We run picking cells in our customers' warehouses and build the kit for them ourselves. I need a robot gripper for emptying full bins of mixed goods: a two-fingered hand that can pinch an item from its sides and also lift by suction, with some give in the fingers, because it will be feeling its way between boxes and bin walls. Items lie skew, so the tips must adapt sideways too. We'd build about five a year, for dry indoor use. It's a mid-priced tool: don't waste money, but a stopped cell costs us more than a good part does.

It should take items up to 200 mm wide, pinch with 20 N at each fingertip for up to five seconds a pick, and carry 0.5 kg on each suction point. Below its coupling, with the fingers parallel, keep it within 190 x 120 mm and 260 mm long, or it won't get into the bins. Everything we hang on the arm may weigh 1.7 kg. The arm has an ISO 9409-1-50-4-M6 face with a blind flange. We can give you 12 to 30 V, normally 24, and one USB link, but no compressed air. The arm must feel any contact, wherever the hand is touched, and a knock on a bin edge mustn't break it. If the stop circuit cuts the power, an item on suction mustn't drop at once. Our technicians swap hands without tools, and should be able to change a worn drive on site with hand tools.

We have a small workshop with lathes, mills, a saw, a press brake, welding and an electronics bench. Outside we can buy printing in plastic and metal, sheet work, castings, small mouldings, springs, grinding, coating and assembled circuit boards.

# The design

## What a full bin asks for

The hard cases are a 200 mm item between the tips, 20 N at the end of a long finger, and 0.5 kg on a finger held level. Five hands a year rule out costly tooling.

I set the cup's lip 229 mm below the coupling face, and the finger's base joint at 135 mm. Each finger has a 66 mm proximal link and an 18 mm distal link, and the cup adds 10 mm.

| Choice | Alternative | Why it loses |
|---|---|---|
| Whole finger modules tilt 35° outward | Fixed modules, fingers bent back 45°, cups upright | Opening is 2 x (43 + 66 sin 45° - 12) = 155 mm, under 200 |
| | Modules on slides | 69 mm travel and a 30 mm carriage each side, end to end, take 198 mm, over 190 |
| A suction cup on each fingertip | One central plunger | The tips reach 90 mm below the palm, so it needs that stroke and its own drive, and gives one suction point |
| Cords from servos in the module | Servos in the finger joints | A 29 x 13 x 30 mm servo does not fit a 16 x 20 mm link; 0.47 N m direct gives 5.6 N at 84 mm |
| Tilt servo through a crank and link | The same servo on the tilt axis | At 12 V, 2.0 N m / 0.189 m = 11 N at the lip |

With the modules tilted 35° and the cups turned back upright, 237 mm is free between the cups.

## Tilting the modules

Each module hangs on a 4 mm shaft in two flanged ball bearings, 18 mm off the middle and 40 mm below the coupling face. A 20 N pinch asks 20 x 0.179 = 3.6 N m at the distal link's end, and 3.8 N m at the cup's lip.

A 21 mm crank and 31 mm link multiply the servo's torque by 2.35 with the fingers parallel and by 3.5 at full tilt. The servos are geared slowly, for 2.0 N m at 12 V, and a torque limit holds them to 1.7 N m on any supply. That gives 4.0 to 5.9 N m. Until their heating is tested I count on half of it for lasting loads, so about 2.0 / 0.179 = 11 N can be held for long. A full tilt takes about a quarter of a second at 24 V, and twice that at 12 V.

Both servos sit on a 16 mm square column in the body. With 75 N in one link, 37 mm from the column's root, the nominal bending stress is 75 x 37 / 593 = 5 MPa. The stress gathers at the root, hence the 3 mm radius and 5.5 mm floor, though the leads' trough thins that to 2.5 mm over the column. I estimate 23 MPa there, still to be tested. One finger pushing alone at full tilt, its servo at the torque limit, asks more: 107 N at 59 mm, or some 52 MPa, over the roughly 48 MPa at which printed nylon breaks. So before release the floor under the trough must be thickened, and the test must cover that too.

## Four cords for three finger joints

The finger swings ±30° sideways, and bends at its base and distal joints. Two flexors bend both joints, and their difference swings the finger. One extensor opens the base. The other opens the distal joint and helps to bend the base.

A 4 mm winder radius turns 0.47 N m into 117 N of pull. Take flexor pull F and distal extensor pull E at a 20 N pinch on the distal link's end:

- Base: 2F x 7.5 + E x 6.5 = 20 x 84
- Distal: (2F - E) x 5.5 = 20 x 18
- So F = 75 N and E = 85 N. At the cup's lip, with 94 and 28 mm for 84 and 18, F = 91 N and E = 80 N. All are under stall but over the lasting 59 N.

| Joint | Needed | Available at stall |
|---|---|---|
| Tilt | 3.8 N m | 4.0 N m at the worst end, at the torque limit |
| Base, closing, at the lip | 1.9 N m | 2.5 N m |
| Distal, closing, at the lip | 0.56 N m | 1.3 N m |
| Swing, 0.5 kg at 30° | 4.9 x 0.1065 x sin 30° = 0.26 N m | 0.46 N m outward, 0.23 lasting; back from either end some 0.16 to 0.23 |

A level finger with 0.5 kg loads the base extensor with (461 + 25 x 6.5) / 8 = 78 N, so that too is for a short time.

## Give, and a sense of force

Each cord runs over a pulley on a sprung lever. Rising pull swings the lever and straightens the cord, so the finger stiffens as it grips. The lever has 34° of travel and meets its stop near 94 N. A magnet and Hall sensor read its angle, and so the pull up to that stop.

The most loaded guide pulley sees 2 x 117 x sin(39.5° / 2) = 79 N. Two 2 x 5 mm bearings side by side share it. One alone, at about 55 N static, would be overloaded; the rating needs the supplier's confirmation.

Cord sensing misses a touch on the palm or covers, so a six-axis force sensor sits above the coupling. Below it a disc floats between a rubber cushion and four buffers, and should give at roughly 4 N m.

## Suction without an air line

One small diaphragm pump serves both cups. At 0.45 bar a 24 mm cup has 0.045 x 452 = 20 N in theory; its rating is 17 N, against 4.9 N of load. Each cup has its own check valve and a valve that joins the two when unpowered. A power cut, or a leak at the other cup, therefore leaves its vacuum shut in.

## What five a year does to the pieces

| Pieces | Material | Process | What it asks or allows |
|---|---|---|---|
| Body, palm, base disc, covers, decks, guards, levers, brackets, finger links | PA12 | Nylon powder printing | Pockets and posts in one piece; pivot holes reamed |
| Adapter, socket, ring, flange | Aluminium 6061-T6 | Turning, then milling | Round seats cut true to each other |
| Frame and body plates | Aluminium 5052-H32 | Laser, countersunk, anodised | Flat, 2 mm, tapped M2 |
| Tilt links | Stainless steel 304 | Laser, tapped | Flat, 2 mm |
| Tilt shafts; pulleys | Brass C360 | Turning; shafts ground | Close bearing fits |
| Winders, suction tips | Resin | Resin printing | Fine splines; an airway that must not leak |
| Grip pads | Rubber | Moulding | Flat back, so a simple two-plate mould |
| Lever springs | Spring steel | Coiled | A hook at each end |
| Cushion, buffers; heat pad | Natural rubber; silicone | Laser | Flat shapes, no tool |
| Circuit boards | FR4 | Etched and assembled | Outlines follow their mounts |

Servos, bearings, pins, pump, valves, sensors and cups are bought.

## Power and leads across moving joints

The coupling carries power and USB through spring contacts, two of 6 A for each supply pole. A converter makes 7.4 V at 5 A for each module; the tilt servos take the supply unconverted, through the same board's fuse. The arm's cable leaves the adapter sideways, because the flange is blind.

Leads cross the tilt axes in loose loops. The tip sensor's lead has a fold of slack behind the servos, and the vacuum tube passes close to both bending axes. The thermistor's plug fits no other socket. Pump and valve plugs can be swapped, without damage.

## Building and mending it

1. Fit bearings, tilt servos and cranks in the body.
2. Build each deck with levers, pulleys and servos; pin on the finger, its cords already knotted under tip and pad.
3. Reeve the cords, then close the guard and fit the Hall board.
4. Add frame plates, valve, controller and pump; calibrate the levers.
5. Hang the modules, connect the links, and fit palm, plates and converter.
6. Add the flexible base, ring and flange, lay leads and tubes, and slide on the covers.

A cover comes off with four screws. The 9.2 mm winder passes a 9.6 mm hole in the deck, so a cord servo comes out backward with its winder and knot. Its zero must be set again afterwards. One of the four has the valve behind it, and that comes off first.

## Check against the brief

- **200 mm items:** met, 237 mm.
- **20 N for five seconds:** to be tested. On paper any supply from 12 V up gives the force, but with only 6% in hand at the lip when parallel, before the linkage's friction. Heating, and the cord and knots at 117 N, need tests too.
- **0.5 kg a suction point:** met hanging straight. Short time only at full swing (item's centre within some 60 mm of the lip, or the cup may peel off) or on a level finger (within some 30 mm). Missed with the hand on its side, where the swing would need 4.9 x 0.1065 = 0.52 N m, and 0.52 x cos 30° = 0.45 N m to hold a finger swung downward, against as little as 0.16. Cord servos 0.45 / 0.16 = 2.8 times as strong would overload the guide pulleys' bearings, so the arm must keep the hand upright while an item hangs on a cup; may it?
- **Skew items:** met sideways, ±30° of swing; the tips do not turn about the finger's length.
- **190 x 120 x 260 mm:** met, 170 x about 105 (over the leads) x 229.
- **1.7 kg:** met on paper, at about 1.5 kg, though over my own budget of 1.42 kg. Weigh the first one.
- **Arm face, USB, no air line:** the face is met, with four M6 screws on a 50 mm circle and a 31.5 mm spigot, and so is the air, with a pump in the hand. USB is open: one link serves both controllers, but the force sensor's data lead runs up the arm on its own. Can you give it a second connection, or must I bring its data onto the one link?
- **12 to 30 V:** every drive runs on it; 20 N at 12 V is to be tested. The force sensor is specified for 24 V, so its maker must confirm the whole range, or it needs a converter of its own. Half the voltage gives about half the stall torque, so tilt servos with 1.7 N m at 24 V would leave 0.85 x 2.35 / 0.189 = 11 N at the lip. The slower-geared ones have 2.0 N m at 12 V, against 3.8 / 2.35 = 1.6 needed, and the torque limit lets 1.7 through: 1.7 x 2.35 / 0.189 = 21 N on paper. That limit, set in every servo and spare before it is fitted, keeps them from pulling over twice as hard at 24 V, which the body's column may not bear. If friction eats the 6% in hand, the limit can rise toward 2.0 N m, once the column has been tested for that.
- **Feeling contact:** the force sensor carries everything below it; its threshold is to be tested.
- **Knocks, and holding suction at a stop:** to be tested.
- **Swap without tools:** met, a hand-turned ring.
- **Drive change with hand tools:** a cord servo comes out with a screwdriver; setting its zero on site, and changing a tilt servo, are to be tried.
- **Mid price, five a year:** processes suit the volume; not costed.

There are no brakes, so a pinched item is released at a power cut, and may fall on someone. Ten servos leave no room for any, so your cells need a fence or interlocked guards that keep people clear of wherever an item can drop or be flung.

Weak spots that remain: below 10 N, lever play leaves about 2 N of doubt in the cord force. Under some 30° of tilt a finger can close onto the palm, so the controllers must limit its bend to suit the tilt; that limit isn't in the model yet. The cups' soft flanks are the first to meet an item pinched at the tips, so they will wear. The small bearings are open and rely on the covers and dry use. The deck under 20 N at the tip, pick after pick, still needs a creep test.

I won't release the hand for building until the tilt servos have passed their test at 12 V and the body's column its own, nor for use in a cell without those guards. The model that follows has no finger drives for holding an item on a cup with the hand on its side. Your answer on keeping the hand upright decides whether they can stay as they are.

design.py (build123d, millimetres) builds the pieces and their assembly, and ends with product, the parts list, where each made piece names the folder of its shop programs. Its other words: bodies: what moves as one, the first standing still; joins: how the copies of a body hold; joints: a tree, each at 0 in the pose drawn; stops: copies that meet at the end of a range; loops: pins that close a linkage; couples: gears, screws, belts and cables; springs: their two ends; cables: drawn only; order: each copy with the way it comes from, and how far; show: about six seconds of the product at work; stands: false if it is held, hung or bolted down; mounted: what a wall, door or bench holds; part_of: the larger machine; yearly: how many are made in a year; spec: the ratings, loads, sizes and flows of such a product; drives: what moves each axis; tools: tool points with their payload. Part 1 of 4:

FILE: design.py
"""Two tendon-driven finger modules on tilt axes, with suction fingertips.

Sizes count from the middle of the flange face, z up, so the fingers hang at negative z. The pieces of a module are
drawn for the right one, with the fingers parallel; the left module is the same, turned half a turn about z.
"""
from math import acos, asin, atan2, cos, degrees, dist, radians, sin, tan
from types import SimpleNamespace as Sizes

from build123d import *


FLANGE_HEIGHT = 203.5
TILT, SWING, BASE, DISTAL = (21, 24), (6, 3), (17, 4.5), (-25, -23.5)
TILT_RANGE, SWING_RANGE, BASE_RANGE, DISTAL_RANGE = (0, 35), (-30, 30), (-90, 45), (-90, 90)  # under some 30 degrees of tilt the finger closes onto the palm before the end of its range

# Axes
PIVOT = (18, -40)  # x, z of the tilt axis
FINGER_X, SWING_Z, KNUCKLE_L, PROXIMAL_L = 43, -122.5, 12.5, 66  # the swing axis lies behind the cover's edge

# Small fastenings and fits
PIN_D, PIN_RUN, BASE_PIN_D, SWING_PIN_D, SWING_PIN_L, SWING_RUN = 2, 2.05, 3, 4, 13, 4.05
KNURL, KNURL_RIDGES = 0.1, 8  # a pin holds in nylon by ridges that stand this much over its diameter
PILOT_D, CLEAR_D, SINK_D = 1.7, 2.4, 4.4  # for ST2.2 thread-forming screws
M2, M3, M4, BOARD_HOLE_D, WASHER_T = 2, 3, 4, 2.2, 0.3
INSERT_D, INSERT_L = 4, 5
LEAD_IN, EDGE, PRESS, BEARING_PRESS, PILOT_PLAY, GLUE_GAP, PRINT_PLAY = 0.3, 0.5, 0.02, 0.01, 0.04, 0.1, 0.25

# Arm adapter. Its upper face is ISO 9409-1-50-4-M6
ADAPTER_D, ADAPTER_T, ARM_SPIGOT_D, ARM_SPIGOT_H = 77, 20, 31.5, 4
ARM_PCD, ARM_HOLE_D, ARM_CBORE_D, ARM_CBORE_DEPTH, ARM_DOWEL_D = 50, 6.6, 11, 12, 6
WIRE_BORE_D, ADAPTER_RECESS_DEPTH, ADAPTER_TAP_DEPTH, ADAPTER_DRILL_DEPTH = 20, 3, 10, 13
ARM_CABLE_D, OUTLET_D, OUTLET_ANGLE, OUTLET_Z, OUTLET_BUSH_L = 6, 9, 73, 9, 10  # the cable leaves sideways, between the screws, as an arm's flange is blind
# Force-torque sensor
SENSOR_D, SENSOR_T, SENSOR_SEAM, SENSOR_PCD = 80, 28.5, 12.5, 66
SENSOR_CBORE_D, SENSOR_GRIP, SENSOR_PILOT_H = 8, 12, 1.5
LAMP_D, LAMP_ANGLE, LAMP_Z, SENSOR_PLUG_ANGLE = 3, -135, 6, 2
PANEL_W, PANEL_H, PANEL_DEPTH, PANEL_ANGLE, PANEL_Z = 18, 11, 0.5, -165, 19.5  # a sunk field in its upper half
# Quick coupling
PILOT_BORE_D, COUPLING_PCD, DOWEL_D, DOWEL_L = 35, 50, 4, 12
THREAD_D, THREAD_PITCH, THREAD_LEAD, SOCKET_T, SOCKET_RIM_H, SOCKET_SINK_D = 70, 1, 0.7, 4.5, 5.2, 9
RING_D, RING_TOP, RING_T, RING_BORE_D, RING_RELIEF_D, RING_RELIEF_W = 75, 0.5, 11, 61.6, 70.6, 1.6
FLUTES, FLUTE_R, FLUTE_DEPTH = 12, 14, 1.2
FLANGE_D, FLANGE_T, FLANGE_SPIGOT_H, FLANGE_PCD, FLANGE_PLAY, FLANGE_SINK_D = 66, 6, 2.5, 46, 0.2, 6.8
PLUG_D, PLUG_H, KEY_W, KEY_H = 14, 8, 3, 1.5  # a key on each half of the connector points to the dowel
# Flexible base
NECK_D, DISC_T, CUSHION_D, CUSHION_T = 61, 7, 56, 3
FLOAT_PCD, FLOAT_HOLE_D, FLOAT_CBORE_D, FLOAT_FLOOR, FLOAT_HEAD_HOLE_D = 44, 5.2, 10, 2.5, 6.6
BUFFER_D, BUFFER_T, SLEEVE_D, SLEEVE_L, BASE_WASHER_T = 8, 2, 4.5, 7, 0.8  # the sleeves leave the buffers squeezed by a quarter, with room to bulge further
CUSHION_BORE_D, DISC_SPIGOT_H = 30, 1.5

# Central body
BODY_TOP = -FLANGE_T - DISC_T - CUSHION_T
NECK_T, HEAD_W, BODY_Y, HEAD_BOTTOM, HEAD_R, HEAD_WALL = 4, 62, 24, -31, 7, 2.5
CHEEK_Y, CHEEK_R = 18, 7
PORT_W, PORT_H, PORT_Z = 16, 6, -25.5  # the leads leave the head here
COLUMN_W, COLUMN_BOTTOM, WEB_T, WEB_W, LUG_Y, LUG_W = 16, -62.5, 1.8, 24, 5, 26
COLUMN_ROOT_R, COLUMN_BORE_L = 3, 29  # the column carries both tilt servos and the palm
FOOT_W, FOOT_TOP, FOOT_BOTTOM = 56, -122, -130
PALM_W, PALM_Y, PALM_T, PALM_STEP = 48, 28, 9, 2.5
PALM_RIM, PALM_SCREW_X, PALM_BOSS_D, PALM_GRIP = (42, 32), 14, 7.5, 3
PALM_SENSOR_X, PALM_SENSOR_Y, PALM_SENSOR_Z, PALM_SENSOR_L, PALM_PLUG_H = 15.5, -22.5, -136.5, 10, 4.4
SENSOR_BOARD_W, SENSOR_BOARD_T, CHIP, PALM_CHIP_Y = 8, 1, Sizes(long=4.4, wide=2.4, high=1), 3  # the chips look the way the fingers point
BODY_PLATE_Y, BODY_PLATE_T = 25.5, 2  # the tilt brackets pass 1.7 behind the plates
BODY_PLATE_EDGE = [(18, -55), (20.5, -59), (27.5, -125.5), (11, -118.5), (4, -131.5)]  # its right half
BODY_PLATE_HOLES, BODY_PLATE_HOLE_D = [(-20, -101.5), (-20, -109), (20, -101.5), (20, -109), (15.5, -96)], 2.5
BODY_PLATE_SCREWS = [(0, -59.5), (0, -127)]
# Converter board, on a heat pad under two straps
CONVERTER_W, CONVERTER_L, CONVERTER_Z, BOARD_T = 15, 74, -85, 1.6
CONVERTER_IN_Z, CONVERTER_OUT_Z, POWER_PLUG_H = -54, -116, 8.5
HEAT_PAD_L, HEAT_PAD_T, HEAT_PAD_SET = 52, 2.5, 2.2  # as cut, and squeezed under the straps
STRAP_Z, STRAP_SCREW_X, STRAP_W, STRAP_T, STRAP_EAR_D, STRAP_RECESS = (-65, -108), 9, 3.6, 1.6, 6.6, 1.4

# Tilt drive: a servo in the body turns a crank, whose link pushes a bracket on the module
TILT_SERVO = Sizes(long=35.5, wide=15, ears=48, ear_t=2.5, ear_pitch=42.5, up=7, down=20, axis=8, collar_d=12, collar_h=1.5, spline_d=5.8, spline_h=3.8, screw=2.5)
SPLINE_TEETH, SPLINE_DEPTH = 24, 0.25
HUB = (8.7, -78)  # x, z of the servo's shaft
CRANK_L, CRANK_Y, CRANK_T, CRANK_HUB_D, CRANK_HUB_H = 21, 16.4, 2, 9, 4.4
LINK_L, LINK_W, LINK_T, LINK_GAP = 31, 6.5, 2, 0.2
BRACKET_TIP, BRACKET_W, BRACKET_T = (4.5, -110.5), 8, 3
BRACKET_NECK, BRACKET_FLOOR, BRACKET_EAR_D, BRACKET_CROTCH_R = 9.5, 2.5, 6, 4
SHOULDER_D, SHOULDER_RUN, SHOULDER_L, SHOULDER_HEAD_D, SHOULDER_HEAD_T = 3, 3.1, 2.2, 5, 1
SHAFT_D, SHAFT_L, SHAFT_SCREW, TILT_BEARING = 3.99, 43.2, 2.5, Sizes(bore=4, d=9, w=4, inner_w=4, race=5.6, flange_d=10.3, flange_t=1)  # F684

# Module frame
FRAME_Y, PLATE_T = 15.5, 2
PLATE_EDGE = [(12.5, -34.5), (23.5, -34.5), (35.5, -42), (50, -41.5), (72, -55), (72, -130.5), (56, -130.5), (50, -121), (34, -121), (23.5, -117), (23.5, -104),
              (16.5, -101.5), (16.5, -92.5), (25, -89), (25, -66), (10.5, -60)]
PUMP_PLATE_WINDOWS = [[(54, -61), (67, -61), (67, -80), (54, -78)], [(31, -87), (41, -87), (41, -112), (31, -108)], [(45, -88), (53, -85), (61, -90), (61, -111), (45, -104)]]
CABLE_RELIEF = [(66, -88), (80, -80), (80, -118), (66, -110)]  # the leads turn round the pump plate here
BOARD_PLATE_WINDOWS = [[(28, -57), (41, -57), (41, -110), (28, -87)], [(46, -67), (67, -67), (67, -78), (46, -78)], [(50, -82), (67, -82), (67, -99), (46, -99), (46, -88)]]
HINGE_SCREWS, HINGE_R, HINGE_EAR_R = [(14.5, -56.5), (19.5, -59)], 4.5, 3
HINGE_SLEEVE_D, HINGE_SEAT_D, DRIVER_D = 6, 6.05, 4.6
BAR_SCREWS, BAR_W, BAR_H = [(19.6, -97), (24.6, -97)], 10.6, 7
TIE_AT, TIE_D, ROD_TAP_DEPTH, ROD_DRILL_DEPTH = (27.5, -113), 5, 6, 8
DECK_SCREWS = [(45.3, -44.4), (45.3, -83), (45.3, -117.6)]

# Cover
COVER_X, COVER_SIDES, COVER_TAPER, COVER_BULGE, COVER_R = 85, (-30, 42), 6, 3, 14
COVER_WALL, BAND_T = 1.6, 1.3
COVER_EDGE = [(21.5, -34), (26.3, -85.8), (47.4, -91.5), (47.4, -100.4), (28.2, -102), (30.5, -128.5), (90, -124), (90, -50.5)]
COVER_FIELD = [(27.6, -41.8), (31.4, -81), (52.2, -87), (52.2, -105), (34.6, -107.2), (36, -121.5), (95, -116.6), (95, -58)]  # sunk inside the raised band
COVER_SCREWS, COVER_BOSS_D, COVER_CBORE_D, COVER_FLOOR = [(55, -54.5), (55, -114)], 7, 4.4, 1.6
STANDOFF_L, STANDOFF_AF, STANDOFF_SINK_D = 16, 4, 4.5  # on the controller's side the cover sits on these, so that its bosses pass over plugs and leads
COVER_PLAY, COVER_LEAD, COVER_STOPS, COVER_STOP_H = 0.2, 1.2, (-59, -121), 4  # it slides on until four lugs meet the plates' rear edge
COVER_HOLE, COVER_HOLE_D, COVER_RIB_W, COVER_RIB_T = (28.5, -55.5), 3.6, 2, 1.6

# Tendon deck
SERVO = Sizes(long=29, wide=13, ears=39, ear_t=2, ear_pitch=34.2, up=6.2, down=20, axis=7, collar_d=9, collar_h=3.8, spline_d=5, spline_h=3.5, screw=2)
SERVO_X, SERVO_Y, SERVO_Z = 52.5, 8.25, (-54, -93)
DECK_X, DECK_T, DECK_TOP, DECK_BOTTOM, TONGUE_R, TONGUE_T = 41, 5, -42, -120, 3.7, 8.2
TENDON_D, TENDON_X = 0.6, 36.4
WINDER_R, WINDER_D, WINDER_W, WINDER_GROOVE, WINDER_HUB_D, WINDER_H = 4, 9.2, 3.1, 1.6, 7.2, 7.3  # it passes the deck's hole, so a servo comes out backward with its winder and knot
TENDON_HOLE_D, KNOT_D, WINDER_CHORD = 0.9, 1.7, 2.3
BEARING = Sizes(bore=2, d=5, w=1.5, inner_w=1.5, race=3, rows=2)  # 682; two side by side in each of the deck's pulleys share its load
RING_SEAT_D, PIVOT_PIN_SEAT, IDLER_POCKET_D, IDLER_PLAY = 3.4, 4.5, 8, 0.1  # the seats touch the inner rings only
PULLEY_R, PULLEY_RIM, PULLEY_GROOVE, PULLEY_LEAD = 3.3, 0.3, 0.8, 0.15  # radii are to the middle of the tendon
LEVER_Y, LEVER_BACK, LEVER_X, LEVER_T = 9, 19, 40.7, 2.4  # each pivot stands LEVER_BACK below its winder
LEVER_ARM, SPRING_ARM, MAGNET_ARM = 8, 5.2, 5.8
LEVER_HUB_D, LEVER_HUB_L, PIVOT_PIN_L = 4.4, 1.5, 13  # the hub reaches into the deck, so that spring and tendon cannot cock the lever
PULLEY_ANGLE, SPRING_ANGLE, MAGNET_ANGLE, LEVER_TRAVEL = 85, 175, -76, 34  # from +y toward +z, on the soft stop, at 1 N of pull; the other stop is met at 94 N, with the tendon nearly straight
MAGNET_D, MAGNET_T, MAGNET_POST_D, PEG_D, PEG_H = 2, 2, 3.7, 2, 2
HALL_ARM, HALL_LEAD = 4.4, 16  # each sensor stands 2 mm past the end of its magnet's travel: the field rises all the way, and the lever's end play hardly changes it
SPRING_D, SPRING_WIRE, SPRING_COILS, SPRING_PRELOAD, ANCHOR_BACK, SPRING_WINDOW_Y, SPRING_WINDOW_L = 4.4, 0.7, 10, 0.3, 7, 6.5, 18.8
HOOK_BOSS_D, HOOK_BOSS_H, HOOK_PIN_L, HOOK_PIN_SEAT, HOOK_NECK_D = 3.6, 2, 6, 1.8, 1.2
IDLER_Y, IDLER_Z, IDLER_LUG_Y = 1, -89.5, 3  # turns the base extensor toward the finger's back
LANE_Y, GUIDE_Z = -0.7, -83  # of the distal extensor
GUIDES = [(IDLER_Y + PULLEY_R, GUIDE_Z), (LANE_Y - PULLEY_R, GUIDE_Z)]  # they lead the two upper tendons between the lower winders
POSTS, POST_D = [(y, z) for z in (-47, -85) for y in (12, -12)], 4.6
GUARD_X, GUARD_T, GUARD_Y, GUARD_BOTTOM, SENSOR_WINDOW = 34.3, 2, 14.6, -116, (7.2, 4)
KEEPER_D, KEEPER_GAP = 1.6, 0.4  # pins of the guard, just outside the rims, keep a slack tendon in its grooves
WINDER_KEEPERS, LEVER_KEEPER, PIVOT_KEEPER = (20, 110, 200, 265), -35, 155  # from +y toward +z; a slack tendon leaves its lever on the soft stop
HALL_T, HALL_Y, HALL_TOP, HALL_BOTTOM, HALL_SOCKET_Z = 1, 15.2, -72, -118, -90
THERMISTOR_AT = (63.5, 0, -101)  # between the two flexor servos
THERMISTOR_PLUG_H = 5.6  # its lead ends in a two-pole JST ZH plug, which fits no other socket
# Controller board
CONTROLLER_EDGE = [(31, -48.5), (50, -48.5), (50, -58.5), (72, -58.5), (72, -120.5), (60, -120.5), (60, -109.5), (50, -109.5), (50, -120.5), (31, -120.5)]
CONTROLLER_SCREWS, SPACER_L = [(35, -52), (55, -62), (55, -105), (35, -116.5)], 4
MICRO_AT, MICRO_L, MICRO_W, MICRO_ROWS, HEADER_PITCH = (41, -80), 48.3, 17.8, 15.24, 2.54  # the microcontroller module, its USB socket at the top
SERVO_SOCKETS, LINK_SOCKET_X = [-70.7, -92.7, -103.7, -114.7], 64.9  # along the outer edge, and on the top edge
RESET_Y, PROGRAM_Y = -15.5, -21.3  # its button and header show in the cover's notch
POWER_PEG, POWER_PEG_D, POWER_MOUTH_X = (62, -81.7), 3, 66.6  # the power socket lies flat on its peg, and opens toward the cover's back
SOCKETS = {"hall": (57, -67.6), "tilt": (57, -72.8), "pump": (53, -78.8), "valve": (53, -85.2), "tip": (57, -92), "gauge": (54, -97), "heat": (60.4, -97), "palm": (35.8, -109)}
# Vacuum
PUMP_AT, PUMP_W, PUMP_T, PUMP_L, NOZZLE_X = (41.5, -63.5), 17, 8, 31, 47
VALVE_AT, VALVE_L, VALVE_W, VALVE_H, VALVE_SCREWS = (68, -126.5), 20, 12, 11, [(61, -126.5), (68.5, -126.5)]
VALVE_PORT_X, VALVE_IN_Y, VALVE_OUT_Y, GAUGE_X, GAUGE_W, GAUGE_H = 75.5, -6.5, -12.5, 66, 9, 7
CHECK_D, CHECK_L = 4.6, 9
BARB_D, BARB_L, TUBE_D = 2, 3.5, 2.5

# Finger. Each link is drawn from its joint along -z, its back toward +x.
FINGER_R, FINGER_W, FACET = 8, 20, 2.6
KNUCKLE_Y, KNUCKLE_R, KNUCKLE_X, HEEL = 5.7, 4.7, 6.6, (4, 10)  # its heel meets the floor of the link's fork between these two x
BUSH = Sizes(bore=3.03, d=4.5, long=3)  # as fitted
EYELET = Sizes(bore=1.2, d=3, long=2, boss=4.8, z=8.3, front=-8.2, back=10.6, back_y=0.5)
FLEXOR_R, FLEXOR_Y, DISTAL_R, DISTAL_FLEXOR_Y, GROOVE_W = 7.5, 7.2, 5.5, 2.6, 1
EXTENSOR_R, FIN_Y, FIN_T, ANCHOR_ANGLE, ANCHOR_SKEW, KNOT_DEPTH = 8, 1.5, 2, -60, 7, 3.5  # the base extensor lies on a fin of the link, and is knotted behind the pad
FINGER_BEARING = Sizes(bore=3, d=8, w=2.5, inner_w=2.9, race=4.3, rows=1)  # static rating 140 N; an idler takes 87 N in a 20 N pinch, 137 N at stall
JOINT_PULLEY_R, JOINT_PULLEY_Y, FINGER_IDLER_R, FINGER_IDLER, FINGER_IDLER_Y = 6.5, -1.1, 4.8, (0.3, -14.5), 6.8
FORK_Y, FORK_Z, CAVITY_Y, CAVITY_X, CAVITY_Z = 6.3, -7.6, 7.6, 6.2, (-20.2, -57.5)
TUBE_EYES, TUBE_EYE_L, KNOT_POCKET_H = (-18, -40), 2.4, 2
CARRIER_T, CARRIER_TOP, CARRIER_SCREWS, CARRIER_EAR_Y, CARRIER_BOSS_L = 2, -9.5, [(-1.2, -25.5), (0.3, -54)], 4.6, 4.6
CARRIER_SINK, SEAM_W, SEAM_DEPTH, SEAM_ANGLE = 0.7, 0.5, 0.3, 135  # a seam runs from each screw to the pad's side
PAD_L, PAD_W, PAD_H, PAD_Z, PAD_SEAT, PAD_RIBS, RIB_PITCH = 41, 12.5, 4.6, -31.5, 0.6, 9, 2.6
DISTAL_HUB_R, DISTAL_HUB_Y, DISTAL_W, DISTAL_L, DISTAL_TAPER = 7, FORK_Y - 0.2, 15, 18, 1.6
DOVETAIL_W, DOVETAIL_H, DOVETAIL_STOP = (6.6, 9), 4.4, -4
TIP_X, TIP_TOP, TIP_SCREW, TIP_PORT, AIRWAY_D = 23, -8.6, (2.6, -11.3), (12.5, -3.6), 1.6
TIP_FLOOR, TIP_SENSOR_X, TIP_SENSOR_L, TIP_KNOBS, TIP_KNOB_D, TIP_KNOB_H = -23, 21.5, 7, [(12, -16), (16.5, -19.5)], 2.2, 1.5
SPIGOT_D, SPIGOT_L, CUP_D, CUP_H = 6, 4.5, 24, 10
CUP_STRETCH, NIPPLE_SEAT = 0.8, 4  # the cup's bore is that much smaller than its spigot

X, Y, Z = Vector(1, 0, 0), Vector(0, 1, 0), Vector(0, 0, 1)
UP = (Align.CENTER, Align.CENTER, Align.MIN)
CUT = Mode.SUBTRACT


def side(y):
    """The plane of a side view (x, z) at y. Extrusions from it run toward -y."""
    return Plane.XZ.offset(-y)


def level(x):
    """The plane (y, z) at x. Extrusions from it run toward +x."""
    return Plane.YZ.offset(x)


def facing(at, way):
    """A place at a point, with its z along a way."""
    return Location(Plane(at, z_dir=way))


def polar(r, angle, about=(0, 0)):
    return about[0] + r * cos(radians(angle)), about[1] + r * sin(radians(angle))


def bolt_circle(pcd, start=45):
    return [polar(pcd / 2, start + 90 * k) for k in range(4)]


def boss(at, way, d, length, mode=Mode.ADD):
    with Locations(facing(at, way)):
        Cylinder(d / 2, length, align=UP, mode=mode)


def hole(at, way, d, depth, sink=0):
    """A hole from a point along a way, with a 90 degree countersink of diameter sink."""
    boss(at, way, d, depth, CUT)
    if sink:
        with Locations(facing(at, way)):
            Cone(sink / 2, d / 2, (sink - d) / 2, align=UP, mode=CUT)


def drilled(at, way, d, depth, sink=0):
    """A blind hole that ends in the drill's point."""
    hole(at, way, d, depth, sink)
    with Locations(facing(Vector(at) + way * depth, way)):
        Cone(d / 2, 0, d / 2 / tan(radians(59)), align=UP, mode=CUT)


def block(xs, ys, zs, mode=Mode.ADD):
    """A box between two values on each axis."""
    with Locations([(sum(xs) / 2, sum(ys) / 2, sum(zs) / 2)]):
        Box(*(abs(b - a) for a, b in (xs, ys, zs)), mode=mode)


def outline(corners, r=0):
    """A polygon with rounded corners."""
    turn = sum(a[0] * b[1] - b[0] * a[1] for a, b in zip(corners, corners[1:] + corners[:1]))
    with BuildSketch() as shape:
        Polygon(*(corners if turn > 0 else corners[::-1]), align=None)
        if r:
            fillet(shape.vertices(), r)
    return shape.sketch


def arm(a, b, width):
    """A round-ended bar between two points of a sketch."""
    SlotCenterPoint(((a[0] + b[0]) / 2, (a[1] + b[1]) / 2), b, width)


def turned(profile, mode=Mode.ADD):
    """A profile of (radius, z), revolved about z."""
    revolve(Plane.XZ * outline(profile), Axis.Z, mode=mode)


def spline(d):
    return outline([polar(d / 2 - SPLINE_DEPTH * (k % 2), 180 * k / SPLINE_TEETH) for k in range(2 * SPLINE_TEETH)])


def servo_ears(s):
    """Places of a servo's two ear holes along its case, from the shaft."""
    return [s.axis - s.long / 2 + way * s.ear_pitch / 2 for way in (1, -1)]


# Arm side

OUTLET_WAY = Vector(polar(1, OUTLET_ANGLE))
CONTACT_Z, CONTACT_H = PLUG_H - FLANGE_T + 2, 8


def key(d, zs, play=0, mode=Mode.ADD):
    """The key on a round plug of diameter d, or its keyway."""
    block((0, d / 2 + KEY_H - play), (play / 2 - KEY_W / 2, KEY_W / 2 - play / 2), zs, mode)


def make_arm_adapter():
    r, top, spigot, bore, recess = ADAPTER_D / 2, ADAPTER_T + ARM_SPIGOT_H, (ARM_SPIGOT_D - PRESS) / 2, WIRE_BORE_D / 2, PILOT_BORE_D / 2
    with BuildPart() as adapter:
        turned([(recess + EDGE, 0), (r - EDGE, 0), (r, EDGE), (r, ADAPTER_T - EDGE), (r - EDGE, ADAPTER_T), (spigot, ADAPTER_T), (spigot, top - EDGE), (spigot - EDGE, top),
                (bore, top), (bore, ADAPTER_RECESS_DEPTH), (recess, ADAPTER_RECESS_DEPTH), (recess, EDGE)])
        for at in bolt_circle(ARM_PCD):
            hole((*at, 0), Z, ARM_HOLE_D, ADAPTER_T)
            hole((*at, 0), Z, ARM_CBORE_D, ARM_CBORE_DEPTH)
        for at in bolt_circle(SENSOR_PCD, 0):
            drilled((*at, 0), Z, M4, ADAPTER_DRILL_DEPTH)
        hole((ARM_PCD / 2, 0, ADAPTER_T), -Z, ARM_DOWEL_D, ADAPTER_T)
        hole(OUTLET_WAY * r + Z * OUTLET_Z, -OUTLET_WAY, OUTLET_D, r)
    return adapter.part


def make_cable_bush():
    """Grips the arm's cable in the adapter's outlet"""
    bore, r = ARM_CABLE_D / 2, OUTLET_D / 2
    with BuildPart() as bush:
        turned([(bore, -OUTLET_BUSH_L), (r - EDGE, -OUTLET_BUSH_L), (r, 1 - OUTLET_BUSH_L), (r, 0), (r + 1, 0), (r + 1, 1.5), (bore + 0.8, 5), (bore, 5)])
    return bush.part


def make_force_sensor():
    r, pilot, bore, seat = SENSOR_D / 2, (PILOT_BORE_D - PILOT_PLAY) / 2, WIRE_BORE_D / 2 - 2, CONTACT_Z + CONTACT_H - SOCKET_T
    with BuildPart() as panel:
        with BuildSketch(level(0).rotated((0, 0, PANEL_ANGLE))):
            with Locations((0, PANEL_Z)):
                RectangleRounded(PANEL_W, PANEL_H, 3)
        extrude(amount=r)
        boss((0, 0, 0), Z, SENSOR_D - 2 * PANEL_DEPTH, SENSOR_T, CUT)
    with BuildPart() as sensor:
        turned([(bore, -SENSOR_PILOT_H), (pilot, -SENSOR_PILOT_H), (pilot, 0), (r - 1.2, 0), (r - 0.4, 0.8), (r - 0.4, SENSOR_SEAM - 0.6), (r - 1, SENSOR_SEAM - 0.3), (r - 1, SENSOR_SEAM),
                (r, SENSOR_SEAM + 0.4), (r, SENSOR_T - 2), (r - 1.2, SENSOR_T - 0.6), (r - 3, SENSOR_T - 0.6), (r - 3, SENSOR_T), (pilot, SENSOR_T), (pilot, SENSOR_T + SENSOR_PILOT_H), (bore, SENSOR_T + SENSOR_PILOT_H)])
        with BuildSketch(Plane.XY.rotated((0, 0, SENSOR_PLUG_ANGLE)).offset(2)):  # housing of its data socket
            with Locations((r, 0)):
                RectangleRounded(5, 12, 1.5)
        extrude(amount=SENSOR_T - 4)
        add(panel.part, mode=CUT)
        hole((0, 0, -SENSOR_PILOT_H), Z, WIRE_BORE_D, SENSOR_PILOT_H + seat)  # the contact block stands against this shoulder
        key(WIRE_BORE_D, (-SENSOR_PILOT_H, seat), mode=CUT)
        for at in bolt_circle(SENSOR_PCD, 0):
            hole((*at, 0), Z, M4 + 0.5, SENSOR_T)
            hole((*at, 0), Z, SENSOR_CBORE_D, SENSOR_T - SENSOR_GRIP)
        for at in bolt_circle(COUPLING_PCD):
            hole((*at, 0), Z, M4, 8)
        hole((COUPLING_PCD / 2, 0, 0), Z, DOWEL_D, 4)
        hole((*polar(r, LAMP_ANGLE), LAMP_Z), -Vector(polar(1, LAMP_ANGLE)), LAMP_D, 4)
    return sensor.part


def make_sensor_lamp():
    with BuildPart() as lamp:
        Cylinder(LAMP_D / 2, 4.4, align=UP)
        fillet(lamp.edges().sort_by(Axis.Z)[-1], 1.2)
    return lamp.part


def make_coupling_socket():
    r, seat, bore = THREAD_D / 2, FLANGE_D / 2, PILOT_BORE_D / 2
    with BuildPart() as socket:
        turned([(bore + LEAD_IN, 0), (seat, 0), (seat, LEAD_IN - SOCKET_RIM_H), (seat + LEAD_IN, -SOCKET_RIM_H), (r - THREAD_LEAD, -SOCKET_RIM_H), (r, THREAD_LEAD - SOCKET_RIM_H), (r, SOCKET_T - THREAD_LEAD),
                (r - THREAD_LEAD, SOCKET_T), (bore + LEAD_IN, SOCKET_T), (bore, SOCKET_T - LEAD_IN), (bore, LEAD_IN)])
        for at in bolt_circle(COUPLING_PCD):
            hole((*at, 0), Z, M4 + 0.5, SOCKET_T, sink=SOCKET_SINK_D)
        hole((COUPLING_PCD / 2, 0, 0), Z, DOWEL_D - PRESS, SOCKET_T)
    return socket.part


def make_coupling_ring():
    r, thread, relief, bore, lip = RING_D / 2, THREAD_D / 2, RING_RELIEF_D / 2, RING_BORE_D / 2, -FLANGE_T - RING_TOP
    with BuildPart() as ring:
        turned([(thread + LEAD_IN, 0), (r - EDGE, 0), (r, -EDGE), (r, 2 * EDGE - RING_T), (r - 2 * EDGE, -RING_T), (bore, -RING_T), (bore, lip), (relief, lip), (relief, lip + RING_RELIEF_W),
                (thread, lip + RING_RELIEF_W), (thread, -LEAD_IN)])
        with BuildSketch():
            with PolarLocations(r - FLUTE_DEPTH + FLUTE_R, FLUTES):
                Circle(FLUTE_R)
        extrude(amount=-RING_T, mode=CUT)
    return ring.part


# Flange and flexible base

def make_flange():
    r, spigot, bore = (FLANGE_D - FLANGE_PLAY) / 2, (PILOT_BORE_D - PILOT_PLAY) / 2, PLUG_D / 2
    with BuildPart() as flange:
        turned([(bore + LEAD_IN, -FLANGE_T), (r - LEAD_IN, -FLANGE_T), (r, LEAD_IN - FLANGE_T), (r, -EDGE), (r - EDGE, 0), (spigot, 0), (spigot, FLANGE_SPIGOT_H - EDGE), (spigot - EDGE, FLANGE_SPIGOT_H),
                (bore + LEAD_IN, FLANGE_SPIGOT_H), (bore, FLANGE_SPIGOT_H - LEAD_IN), (bore, LEAD_IN - FLANGE_T)])
        for at in bolt_circle(FLANGE_PCD, 22.5):
            hole((*at, 0), -Z, M3 + 0.4, FLANGE_T, sink=FLANGE_SINK_D)
        for at in bolt_circle(FLOAT_PCD):  # the base screws' heads rise into these under a knock
            hole((*at, 0), -Z, FLOAT_HEAD_HOLE_D, FLANGE_T)
        hole((COUPLING_PCD / 2, 0, 0), -Z, DOWEL_D + 0.05, FLANGE_T)
        key(PLUG_D, (-FLANGE_T, FLANGE_SPIGOT_H), mode=CUT)
    return flange.part


def make_supply_plug():
    """Two spring contacts for each pole of the supply, and four for USB, drawn pushed in by 1"""
    with BuildPart() as plug:
        Cylinder((PLUG_D - GLUE_GAP) / 2, PLUG_H - DISC_SPIGOT_H, align=UP)
        key(PLUG_D, (0, PLUG_H - DISC_SPIGOT_H), GLUE_GAP)
        with Locations((0, 0, PLUG_H - DISC_SPIGOT_H)), PolarLocations(4.5, 8):
            Cylinder(0.75, 2, align=UP)
    return plug.part


def make_contact_block():
    """The arm's half of the connector"""
    with BuildPart() as socket:
        Cylinder((WIRE_BORE_D - GLUE_GAP) / 2, CONTACT_H, align=UP)
        chamfer(socket.edges().filter_by(GeomType.CIRCLE), EDGE)
        key(WIRE_BORE_D, (EDGE, CONTACT_H - EDGE), GLUE_GAP)
    return socket.part


def make_base_disc():
    with BuildPart() as disc:
        with BuildSketch():
            Circle(NECK_D / 2)
        extrude(amount=-DISC_T)
        chamfer(disc.edges().filter_by(GeomType.CIRCLE), 0.6)
        boss((0, 0, 0), Z, PLUG_D - 2 * PRINT_PLAY, DISC_SPIGOT_H)
        chamfer(disc.edges().sort_by(Axis.Z)[-1], LEAD_IN)
        hole((0, 0, DISC_SPIGOT_H), -Z, PLUG_D - 3, DISC_T + DISC_SPIGOT_H)
        for at in bolt_circle(FLANGE_PCD, 22.5):
            hole((*at, 0), -Z, INSERT_D, DISC_T)
        for at in bolt_circle(FLOAT_PCD):
            hole((*at, 0), -Z, FLOAT_HOLE_D, DISC_T)
            hole((*at, 0), -Z, FLOAT_CBORE_D, DISC_T - FLOAT_FLOOR)
    return disc.part


def make_base_cushion():
    with BuildPart() as cushion:
        with BuildSketch():
            Circle(CUSHION_D / 2)
            Circle(CUSHION_BORE_D / 2, mode=CUT)
            with Locations(bolt_circle(FLOAT_PCD)):
                Circle(FLOAT_HOLE_D / 2, mode=CUT)
        extrude(amount=CUSHION_T)
    return cushion.part


def make_sleeve(bore, d, length):
    with BuildPart() as sleeve:
        with BuildSketch():
            Circle(d / 2)
            Circle(bore / 2, mode=CUT)
        extrude(amount=length)
    return sleeve.part


def make_base_buffer():
    return make_sleeve(SLEEVE_D, BUFFER_D, BUFFER_T)


# Central body

TILT_EARS = [HUB[1] + along for along in servo_ears(TILT_SERVO)]


def make_body():
    case_top = HUB[1] + TILT_SERVO.axis + 0.25
    case_bottom = case_top - TILT_SERVO.long - 0.5
    with BuildPart() as body:
        with BuildSketch(Plane.XY.offset(BODY_TOP - NECK_T)):  # head
            RectangleRounded(HEAD_W, 2 * BODY_Y, HEAD_R)
        extrude(amount=HEAD_BOTTOM - BODY_TOP + NECK_T)
        chamfer(body.edges().group_by(Axis.Z)[-1], 2)
        turned([(0, BODY_TOP), (NECK_D / 2 - 0.6, BODY_TOP), (NECK_D / 2, BODY_TOP - 0.6), (NECK_D / 2, BODY_TOP - NECK_T), (BODY_Y - 1, BODY_TOP - NECK_T - 3), (0, BODY_TOP - NECK_T - 3)])
        with BuildSketch(side(BODY_Y), side(-CHEEK_Y - PRINT_PLAY)):  # cheeks
            with Locations((0, PIVOT[1])):
                SlotCenterToCenter(2 * PIVOT[0], 2 * CHEEK_R)
            with Locations((0, (HEAD_BOTTOM + 1 + PIVOT[1]) / 2)):
                Rectangle(HEAD_W - 2 * HEAD_R, HEAD_BOTTOM + 1 - PIVOT[1])
        extrude(amount=BODY_Y - CHEEK_Y - PRINT_PLAY)
        with BuildSketch(Plane.XY.offset(HEAD_BOTTOM)):  # column
            RectangleRounded(COLUMN_W, COLUMN_W, 2)
        extrude(amount=COLUMN_BOTTOM - HEAD_BOTTOM)
        fillet(body.edges(Select.LAST).group_by(Axis.Z)[-1], COLUMN_ROOT_R)
        for x, z in BODY_PLATE_SCREWS:  # seats of the plates
            block((x - 3.5, x + 3.5), (-BODY_PLATE_Y, BODY_PLATE_Y), (z - 3, z + 3))
        for zs in ((COLUMN_BOTTOM, case_top), (case_bottom, FOOT_TOP)):  # lugs for the tilt servos, and the web between the two
            block((-LUG_W / 2, LUG_W / 2), (-LUG_Y, LUG_Y), zs)
        block((-WEB_T / 2, WEB_T / 2), (-WEB_W / 2, WEB_W / 2), (COLUMN_BOTTOM, FOOT_TOP))
        with BuildSketch(Plane.XY.offset(FOOT_TOP)):  # foot
            RectangleRounded(FOOT_W, 2 * BODY_Y, 3)
        extrude(amount=FOOT_BOTTOM - FOOT_TOP)
        for way in (1, -1):  # pads under the plates' corners
            block((way * (FOOT_W / 2 - 7), way * (FOOT_W / 2 - 3)), (-BODY_PLATE_Y, BODY_PLATE_Y), (FOOT_TOP, FOOT_TOP - 2))
        with BuildSketch(Plane.XY.offset(FOOT_BOTTOM)):  # its pocket takes the palm's rim
            RectangleRounded(*PALM_RIM, 3)
            with GridLocations(2 * PALM_SCREW_X, 0, 2, 1):
                Circle(PALM_BOSS_D / 2, mode=CUT)
        extrude(amount=FOOT_TOP - FOOT_BOTTOM - 2.5, mode=CUT)
        with BuildSketch(Plane.XY.offset(BODY_TOP)):  # room for the leads, whose port runs as a trough through its floor
            Circle(BODY_Y - HEAD_WALL - 1)
            with Locations(bolt_circle(FLOAT_PCD)):
                Circle(INSERT_D + 0.5, mode=CUT)
        extrude(amount=PORT_Z - BODY_TOP, mode=CUT)
        hole((0, 0, PORT_Z), -Z, COLUMN_W - 2 * HEAD_WALL, COLUMN_BORE_L)
        with BuildSketch(side(0)):
            with Locations((0, PORT_Z)):
                SlotOverall(PORT_W, PORT_H)
        extrude(amount=NECK_D, both=True, mode=CUT)
        for at in bolt_circle(FLOAT_PCD):
            hole((*at, BODY_TOP), -Z, INSERT_D, INSERT_L + 2)
        for way in (1, -1):
            hole((way * PIVOT[0], -BODY_Y, PIVOT[1]), Y, TILT_BEARING.d - BEARING_PRESS, 2 * BODY_Y)
            for face in (1, -1):
                hole((way * PIVOT[0], face * CHEEK_Y, PIVOT[1]), face * Y, TILT_BEARING.flange_d + 0.5, TILT_BEARING.flange_t)
                hole((way * PIVOT[0], face * (CHEEK_Y + TILT_BEARING.flange_t), PIVOT[1]), face * Y, TILT_BEARING.d - 0.1, LEAD_IN, sink=TILT_BEARING.d + 0.4)
            for z in TILT_EARS:
                hole((way * HUB[0], -LUG_Y, z), Y, PILOT_D, 2 * LUG_Y)
            for x, z in BODY_PLATE_SCREWS:
                hole((x, way * BODY_PLATE_Y, z), -way * Y, PILOT_D, 8)
            hole((way * PALM_SCREW_X, 0, FOOT_BOTTOM), Z, PILOT_D, FOOT_TOP - FOOT_BOTTOM)
    return body.part


def body_plate_outline():
    return outline(BODY_PLATE_EDGE + [(-x, z) for x, z in BODY_PLATE_EDGE[::-1]], 1.2)


STRAP_SCREWS = [(way * STRAP_SCREW_X, z) for z in STRAP_Z for way in (1, -1)]


def make_body_plate():
    """Lies flat; its y is the gripper's z."""
    with BuildPart() as plate:
        extrude(body_plate_outline(), BODY_PLATE_T)
        for at in BODY_PLATE_HOLES:
            hole((*at, 0), Z, BODY_PLATE_HOLE_D, BODY_PLATE_T)
        for at in STRAP_SCREWS:
            hole((*at, 0), Z, M2, BODY_PLATE_T)
        for at in BODY_PLATE_SCREWS:
            hole((*at, BODY_PLATE_T), -Z, CLEAR_D, BODY_PLATE_T, sink=SINK_D)
    return plate.part


def make_palm():
    seat, half = PALM_SENSOR_Z - FOOT_BOTTOM, SENSOR_BOARD_W / 2 + GLUE_GAP
    with BuildPart() as palm:
        with BuildSketch():
            RectangleRounded(PALM_W, 2 * PALM_Y, 4)
        extrude(amount=-PALM_T)
        fillet(palm.edges().group_by(Axis.Z)[0], 2.5)
        with BuildSketch():  # rim
            RectangleRounded(*(size - 0.4 for size in PALM_RIM), 3)
        extrude(amount=2)
        chamfer(palm.edges().group_by(Axis.Z)[-1], 0.5)
        with BuildSketch(Plane.XY.offset(2)):
            RectangleRounded(*(size - 4 for size in PALM_RIM), 2)
        extrude(amount=-PALM_T, mode=CUT)
        for way in (1, -1):
            block((-PALM_W, PALM_W), (way * BODY_Y, way * PALM_Y), (-PALM_STEP, 0), CUT)  # it reaches out under the body plates
            boss((way * PALM_SCREW_X, 0, 0), -Z, PALM_BOSS_D, PALM_T - 1)  # its screws go in from below
            hole((way * PALM_SCREW_X, 0, 0), -Z, CLEAR_D, PALM_GRIP)
            hole((way * PALM_SCREW_X, 0, -PALM_GRIP), -Z, DRIVER_D, PALM_T)
            x, y = way * PALM_SENSOR_X, PALM_SENSOR_Y + PALM_CHIP_Y  # each sensor lies in a notch, over a window
            block((x - half, x + half), (-PALM_Y, PALM_SENSOR_Y + PALM_SENSOR_L / 2 + GLUE_GAP), (seat, 0), CUT)
            block((x - 1.5, x + 1.5), (-PALM_Y, -PALM_BOSS_D), (-4.5, -1.5), CUT)  # way for the lead between the two
            with BuildSketch(Plane.XY.offset(seat)):
                with Locations((x, y)):
                    RectangleRounded(CHIP.long + 1.4, CHIP.wide + 1.4, 0.8)
            extrude(amount=-PALM_T, mode=CUT)
    return palm.part


def make_flat(length, width, t, r):
    with BuildPart() as flat:
        with BuildSketch():
            RectangleRounded(length, width, r)
        extrude(amount=t)
    return flat.part


def notched_strip(length, middle):
    """A strip of the converter's width, centred at that height; the straps' ears stand in its notches."""
    with BuildSketch() as strip:
        RectangleRounded(CONVERTER_W, length, 1)
        with Locations([(x, z - middle) for x, z in STRAP_SCREWS]):
            Circle(STRAP_EAR_D / 2 + 0.2, mode=CUT)
    return strip.sketch


def make_converter_board():
    with BuildPart() as board:
        extrude(notched_strip(CONVERTER_L, CONVERTER_Z), BOARD_T)
    return board.part


def make_heat_pad():
    with BuildPart() as pad:
        extrude(notched_strip(HEAT_PAD_L, sum(STRAP_Z) / 2), HEAT_PAD_T)
    return pad.part


STRAP_H = HEAT_PAD_SET + BOARD_T + STRAP_T


def make_board_strap():
    with BuildPart() as strap:
        with BuildSketch():
            with GridLocations(2 * STRAP_SCREW_X, 0, 2, 1):
                Circle(STRAP_EAR_D / 2)
        extrude(amount=STRAP_H)
        block((-STRAP_SCREW_X, STRAP_SCREW_X), (-STRAP_W / 2, STRAP_W / 2), (STRAP_H - STRAP_T, STRAP_H))
        for way in (1, -1):
            hole((way * STRAP_SCREW_X, 0, STRAP_H), -Z, CLEAR_D, STRAP_H)
            hole((way * STRAP_SCREW_X, 0, STRAP_H), -Z, SINK_D, STRAP_RECESS)
    return strap.part


def make_sensor_board(length, chip_y=0):
    """Bought distance sensor on its small board; the chip looks along -z."""
    with BuildPart() as board:
        add(make_flat(SENSOR_BOARD_W, length, SENSOR_BOARD_T, 0.8))
        with Locations((0, chip_y, -CHIP.high)):
            Box(CHIP.long, CHIP.wide, CHIP.high, align=UP)
        for x in (-1.2, 1.2):  # emitter and receiver
            hole((x, chip_y, -CHIP.high), Z, 1, 0.2)
    return board.part


def make_sensor_plug():
    with BuildPart() as plug:
        Box(7, PALM_PLUG_H, 3.6, align=UP)
        block((-2.6, 2.6), (-1, 1.4), (2, 3.6), CUT)
    return plug.part


# Servos and tilt linkage

def make_servo_case(s):
    """The ears' underside lies on z = 0, the shaft on z."""
    middle = s.axis - s.long / 2
    with BuildPart() as case:
        with BuildSketch(Plane.XY.offset(-s.down)):
            with Locations((middle, 0)):
                RectangleRounded(s.long, s.wide, 1)
        extrude(amount=s.down + s.up)
        with BuildSketch():
            with Locations((middle, 0)):
                RectangleRounded(s.ears, s.wide, 1)
        extrude(amount=s.ear_t)
        boss((0, 0, s.up), Z, s.collar_d, s.collar_h)
        hole((0, 0, s.up + s.collar_h), -Z, s.spline_d + 0.1, 4)
        for x in servo_ears(s):
            hole((x, 0, 0), Z, CLEAR_D, s.ear_t)
        with BuildSketch(level(s.axis)):  # cooling ribs
            with Locations((0, -s.down / 2)), GridLocations(s.wide / 5, 0, 4, 1):
                Rectangle(1, s.down - 8)
        extrude(amount=-0.6, mode=CUT)
        for z in (3 - s.down, -3):  # seams of floor and gear cover
            with BuildSketch(Plane.XY.offset(z)):
                with Locations((middle, 0)):
                    Rectangle(s.long + 1, s.wide + 1)
                    RectangleRounded(s.long - 0.5, s.wide - 0.5, 0.8, mode=CUT)
            extrude(amount=0.3, mode=CUT)
    return case.part


def make_servo_output(s):
    collar = s.up + s.collar_h
    with BuildPart() as output:
        boss((0, 0, collar - 4), Z, s.spline_d, 4)
        extrude(Plane.XY.offset(collar) * spline(s.spline_d), s.spline_h)
        hole((0, 0, collar + s.spline_h), -Z, s.screw, 6)
    return output.part

def make_crank():
    """Bought aluminium servo arm"""
    with BuildPart() as crank:
        with BuildSketch():
            arm((0, 0), (CRANK_L, 0), LINK_W)
        extrude(amount=CRANK_T)
        boss((0, 0, CRANK_T), -Z, CRANK_HUB_D, CRANK_HUB_H)
        extrude(Plane.XY.offset(SPLINE_TOP - CRANK_Y) * spline(TILT_SERVO.spline_d), -CRANK_HUB_H, mode=CUT)
        hole((0, 0, CRANK_T), -Z, TILT_SERVO.screw + 0.2, CRANK_T)
        hole((CRANK_L, 0, 0), Z, SHOULDER_RUN, CRANK_T)
    return crank.part


SPLINE_TOP = LUG_Y + TILT_SERVO.up + TILT_SERVO.collar_h + TILT_SERVO.spline_h
LINK_Y = CRANK_Y + CRANK_T + LINK_GAP
BRACKET_Y = LINK_Y + LINK_T + LINK_GAP
OUTER_Y = FRAME_Y + PLATE_T
BOARD_Y = OUTER_Y + SPACER_L + BOARD_T


def link_outline():
    with BuildSketch() as link:
        arm((0, 0), (LINK_L, 0), LINK_W)
    return link.sketch


def make_tilt_link():
    with BuildPart() as link:
        extrude(link_outline(), LINK_T)
        for x in (0, LINK_L):
            hole((x, 0, 0), Z, M2, LINK_T)
    return link.part


def make_link_bracket():
    top, root = BRACKET_Y + BRACKET_T, BAR_SCREWS[0]
    neck = Vector(BRACKET_TIP) + (Vector(root) - Vector(BRACKET_TIP)).normalized() * BRACKET_NECK
    with BuildPart() as bracket:
        with BuildSketch(side(top)):
            arm(BRACKET_TIP, root, BRACKET_W)
        extrude(amount=BRACKET_T)
        with BuildSketch(side(top)) as fork:  # beyond the link it is full depth, and a leg takes its moment to the tie rod's screw
            arm((neck.X, neck.Y), root, BRACKET_W)
            arm(*BAR_SCREWS, BRACKET_W)
            add(outline([root, (BAR_SCREWS[1][0] + BRACKET_W / 2, root[1]), polar(BRACKET_EAR_D / 2, 0, TIE_AT), polar(BRACKET_EAR_D / 2, 180, TIE_AT)]))
            with Locations(TIE_AT):
                Circle(BRACKET_EAR_D / 2)
            fillet(fork.vertices().sort_by_distance((root[0], root[1] - BRACKET_W / 2, 0))[0], BRACKET_CROTCH_R)
        extrude(amount=top - OUTER_Y)
        for x, z in BAR_SCREWS:
            hole((x, OUTER_Y, z), Y, 2.2, BRACKET_FLOOR)
            hole((x, OUTER_Y + BRACKET_FLOOR, z), Y, SINK_D, top)
        hole((TIE_AT[0], OUTER_Y, TIE_AT[1]), Y, M2 + 0.1, BRACKET_FLOOR)
        hole((TIE_AT[0], OUTER_Y + BRACKET_FLOOR, TIE_AT[1]), Y, BRACKET_EAR_D + 0.6, top)
        hole((BRACKET_TIP[0], top, BRACKET_TIP[1]), -Y, SHOULDER_RUN, BRACKET_T)
        hole((BRACKET_TIP[0], top, BRACKET_TIP[1]), -Y, SHOULDER_HEAD_D + 0.4, SHOULDER_HEAD_T + 0.1)
    return bracket.part


def make_shoulder_screw():
    with BuildPart() as screw:
        turned([(0, SHOULDER_HEAD_T), (SHOULDER_HEAD_D / 2 - 0.4, SHOULDER_HEAD_T), (SHOULDER_HEAD_D / 2, 0.6), (SHOULDER_HEAD_D / 2, 0), (SHOULDER_D / 2, 0), (SHOULDER_D / 2, -SHOULDER_L),
                (M2 / 2, -SHOULDER_L), (M2 / 2, -SHOULDER_L - LINK_T), (0, -SHOULDER_L - LINK_T)])
        cross_recess(SHOULDER_HEAD_T, SHOULDER_HEAD_D)
    return screw.part


def make_rod(d, length, tapped):
    """Tapped at both ends."""
    r, end = d / 2, length / 2
    with BuildPart() as rod:
        turned([(0, -end), (r - LEAD_IN, -end), (r, LEAD_IN - end), (r, end - LEAD_IN), (r - LEAD_IN, end), (0, end)])
        for way in (1, -1):
            drilled((0, 0, way * end), -way * Z, tapped, ROD_DRILL_DEPTH)
    return rod.part


def make_tilt_shaft():
    return make_rod(SHAFT_D, SHAFT_L, SHAFT_SCREW)


# Module frame

def make_hinge_block():
    with BuildPart() as hinge:
        with BuildSketch(side(FRAME_Y)):
            with Locations(PIVOT):
                Circle(HINGE_R)
            for at in HINGE_SCREWS:
                arm(PIVOT, at, 2 * HINGE_EAR_R)
            arm(*HINGE_SCREWS, 2 * HINGE_EAR_R)
        extrude(amount=2 * FRAME_Y)
        hole((PIVOT[0], -FRAME_Y, PIVOT[1]), Y, HINGE_SEAT_D, 2 * FRAME_Y)
        for y, z in POSTS[:2]:  # a driver reaches the guard's upper screws through these
            hole((0, y, z), X, DRIVER_D, GUARD_X)
        for way in (1, -1):
            for x, z in HINGE_SCREWS:
                hole((x, way * FRAME_Y, z), -way * Y, PILOT_D, 8)
    return hinge.part


def make_hinge_sleeve():
    """Centres the plates, and takes the clamp of the shaft's screws from one inner ring to the other"""
    with BuildPart() as sleeve:
        Cylinder(HINGE_SLEEVE_D / 2, 2 * CHEEK_Y)
        chamfer(sleeve.edges().filter_by(GeomType.CIRCLE), LEAD_IN)
        Cylinder(TILT_BEARING.bore / 2, 2 * CHEEK_Y, mode=CUT)
    return sleeve.part


def make_cross_bar():
    with BuildPart() as bar:
        with BuildSketch(side(FRAME_Y)):
            with Locations(((BAR_SCREWS[0][0] + BAR_SCREWS[1][0]) / 2, BAR_SCREWS[0][1])):
                RectangleRounded(BAR_W, BAR_H, 2.5)
        extrude(amount=2 * FRAME_Y)
        for way in (1, -1):
            for x, z in BAR_SCREWS:
                hole((x, way * FRAME_Y, z), -way * Y, PILOT_D, 8)
    return bar.part


def make_tie_rod():
    return make_rod(TIE_D, 2 * FRAME_Y, M2)


def plate_outline(windows):
    with BuildSketch() as plate:
        add(outline(PLATE_EDGE, 2.5))
        for window in windows:
            add(outline(window, 1.5), mode=CUT)
        with Locations(PIVOT):
            Circle(HINGE_SLEEVE_D / 2 + 0.1, mode=CUT)
    return plate.sketch


def pump_plate_outline():
    with BuildSketch() as plate:
        add(plate_outline(PUMP_PLATE_WINDOWS + [CABLE_RELIEF]))
        with Locations(PUMP_AT):
            RectangleRounded(PUMP_W + 0.4, PUMP_L + 0.4, 0.8, mode=CUT)
    return plate.sketch


def board_plate_outline():
    return plate_outline(BOARD_PLATE_WINDOWS)


PUMP_PLATE_HOLES = Sizes(sunk=HINGE_SCREWS + BAR_SCREWS + DECK_SCREWS, plain=[TIE_AT] + VALVE_SCREWS, tapped=COVER_SCREWS, inside=[])
BOARD_PLATE_HOLES = Sizes(sunk=HINGE_SCREWS + DECK_SCREWS, plain=[TIE_AT] + BAR_SCREWS, tapped=CONTROLLER_SCREWS, inside=COVER_SCREWS)


def make_frame_plate(shape, holes, outer):
    """Lies flat; its y is the module's z. The countersinks are in the face at z = outer, those for the standoffs in the other."""
    with BuildPart() as plate:
        extrude(shape, PLATE_T)
        for at in holes.sunk:
            hole((*at, outer), -Z if outer else Z, CLEAR_D, PLATE_T, sink=SINK_D)
        for at in holes.inside:
            hole((*at, PLATE_T - outer), Z if outer else -Z, CLEAR_D, PLATE_T, sink=STANDOFF_SINK_D)
        for at in holes.plain:
            hole((*at, 0), Z, CLEAR_D, PLATE_T)
        for at in holes.tapped:
            hole((*at, 0), Z, M2, PLATE_T)
    return plate.part


def make_pump_plate():
    return make_frame_plate(pump_plate_outline(), PUMP_PLATE_HOLES, PLATE_T)


def make_board_plate():
    return make_frame_plate(board_plate_outline(), BOARD_PLATE_HOLES, 0)


def cover_plan(inset):
    """The cover's section, seen along the finger: two tapered sides and a bulged back."""
    root, corner = COVER_EDGE[0][0], COVER_X - COVER_BULGE
    lean = lambda x: (x - root) * tan(radians(COVER_TAPER))
    near, far = COVER_SIDES
    with BuildSketch() as plan:
        with BuildLine():
            Polyline((corner, far - lean(corner)), (0, far - lean(0)), (0, near + lean(0)), (corner, near + lean(corner)))
            ThreePointArc((corner, near + lean(corner)), (COVER_X, (near + far) / 2), (corner, far - lean(corner)))
        make_face()
        fillet(plan.vertices().group_by(Axis.X)[-1], COVER_R)
        if inset:
            offset(amount=-inset)
    return plan.sketch


COVER_SEATS = (-OUTER_Y - COVER_PLAY, OUTER_Y + STANDOFF_L)
COVER_HEADS = (COVER_SEATS[0] - 2 * COVER_FLOOR, COVER_SEATS[1] + COVER_FLOOR)


def make_cover():
    height, reach, rear = 140, 60, max(x for x, z in PLATE_EDGE) + COVER_PLAY
    with BuildPart() as field:  # what is taken off inside the band
        extrude(side(reach) * outline(COVER_FIELD, 3), 2 * reach)
        extrude(cover_plan(BAND_T), -height, mode=CUT)
    with BuildPart() as room:
        extrude(cover_plan(BAND_T + COVER_WALL), -height)
        with BuildSketch(Plane.XY.offset(COVER_SCREWS[0][1] - COVER_RIB_T / 2)):  # rib from boss to boss
            add(cover_plan(0))
            add(cover_plan(BAND_T + COVER_WALL + COVER_RIB_W), mode=CUT)
            split(bisect_by=level(COVER_SCREWS[0][0]))
        extrude(amount=COVER_RIB_T, mode=CUT)
        for way, seat in zip((-1, 1), COVER_SEATS):
            for x, z in COVER_SCREWS:
                with Locations(facing((x, seat, z), way * Y)):
                    Cone(COVER_BOSS_D / 2 - COVER_LEAD, COVER_BOSS_D / 2, COVER_LEAD, align=UP, mode=CUT)
                boss((x, seat + way * COVER_LEAD, z), way * Y, COVER_BOSS_D, reach, CUT)
            for z in COVER_STOPS:
                block((rear, COVER_X), (way * (FRAME_Y + EDGE), way * (OUTER_Y + EDGE)), (z - COVER_STOP_H / 2, z + COVER_STOP_H / 2), CUT)
    with BuildPart() as cover:
        extrude(cover_plan(0), -height)
        with BuildSketch(side(reach)) as edge:
            add(outline(COVER_EDGE))
            fillet([v for v in edge.vertices() if min(dist((v.X, v.Y), corner) for corner in COVER_EDGE[1:5]) < 0.01], 2.2)
        extrude(amount=2 * reach, mode=Mode.INTERSECT)
        band = [face for face in cover.faces() if abs(face.normal_at().Z) < 0.01 and face.area > 300]
        fillet([e for face in band for e in face.edges() if sum(e in other.edges() for other in band) == 1], 1.2)
        add(field.part, mode=CUT)
        floor = [face for face in cover.faces(Select.LAST) if abs(face.normal_at().Z) < 0.01 and face.area > 300 and face.distance_to(cover_plan(0).wire().moved(Pos(0, 0, -80))) > 1]
        chamfer([e for face in floor for e in face.edges() if sum(e in other.edges() for other in floor) == 1], BAND_T - 0.1)
        add(room.part, mode=CUT)
        for way, seat, head in zip((-1, 1), COVER_SEATS, COVER_HEADS):
            for x, z in COVER_SCREWS:
                hole((x, seat, z), way * Y, CLEAR_D, reach)
                hole((x, head, z), way * Y, COVER_CBORE_D, reach)
        hole((COVER_HOLE[0], -OUTER_Y, COVER_HOLE[1]), -Y, COVER_HOLE_D, reach)
    return cover.part


# Tendon deck

SERVO_PLACES = [(way * SERVO_Y, z) for z in SERVO_Z for way in (1, -1)]
LEVER_PLACES = [(way * LEVER_Y, z - LEVER_BACK) for z in SERVO_Z for way in (1, -1)]
SPRING_X = DECK_X + DECK_T / 2
IDLER_X = TENDON_X + PULLEY_R
PAIR_W = BEARING.rows * BEARING.w
RING_LOW, RING_HIGH = TENDON_X + PAIR_W / 2, TENDON_X - PAIR_W / 2  # faces of the pulleys' inner rings


def on_lever(pivot, reach, angle):
    """A point (y, z) of a spring lever; those at negative y are mirrored."""
    return polar(reach, angle if pivot[0] > 0 else 180 - angle, pivot)


HALL_PLACES = [on_lever(pivot, HALL_ARM, MAGNET_ANGLE + LEVER_TRAVEL + HALL_LEAD) for pivot in LEVER_PLACES]
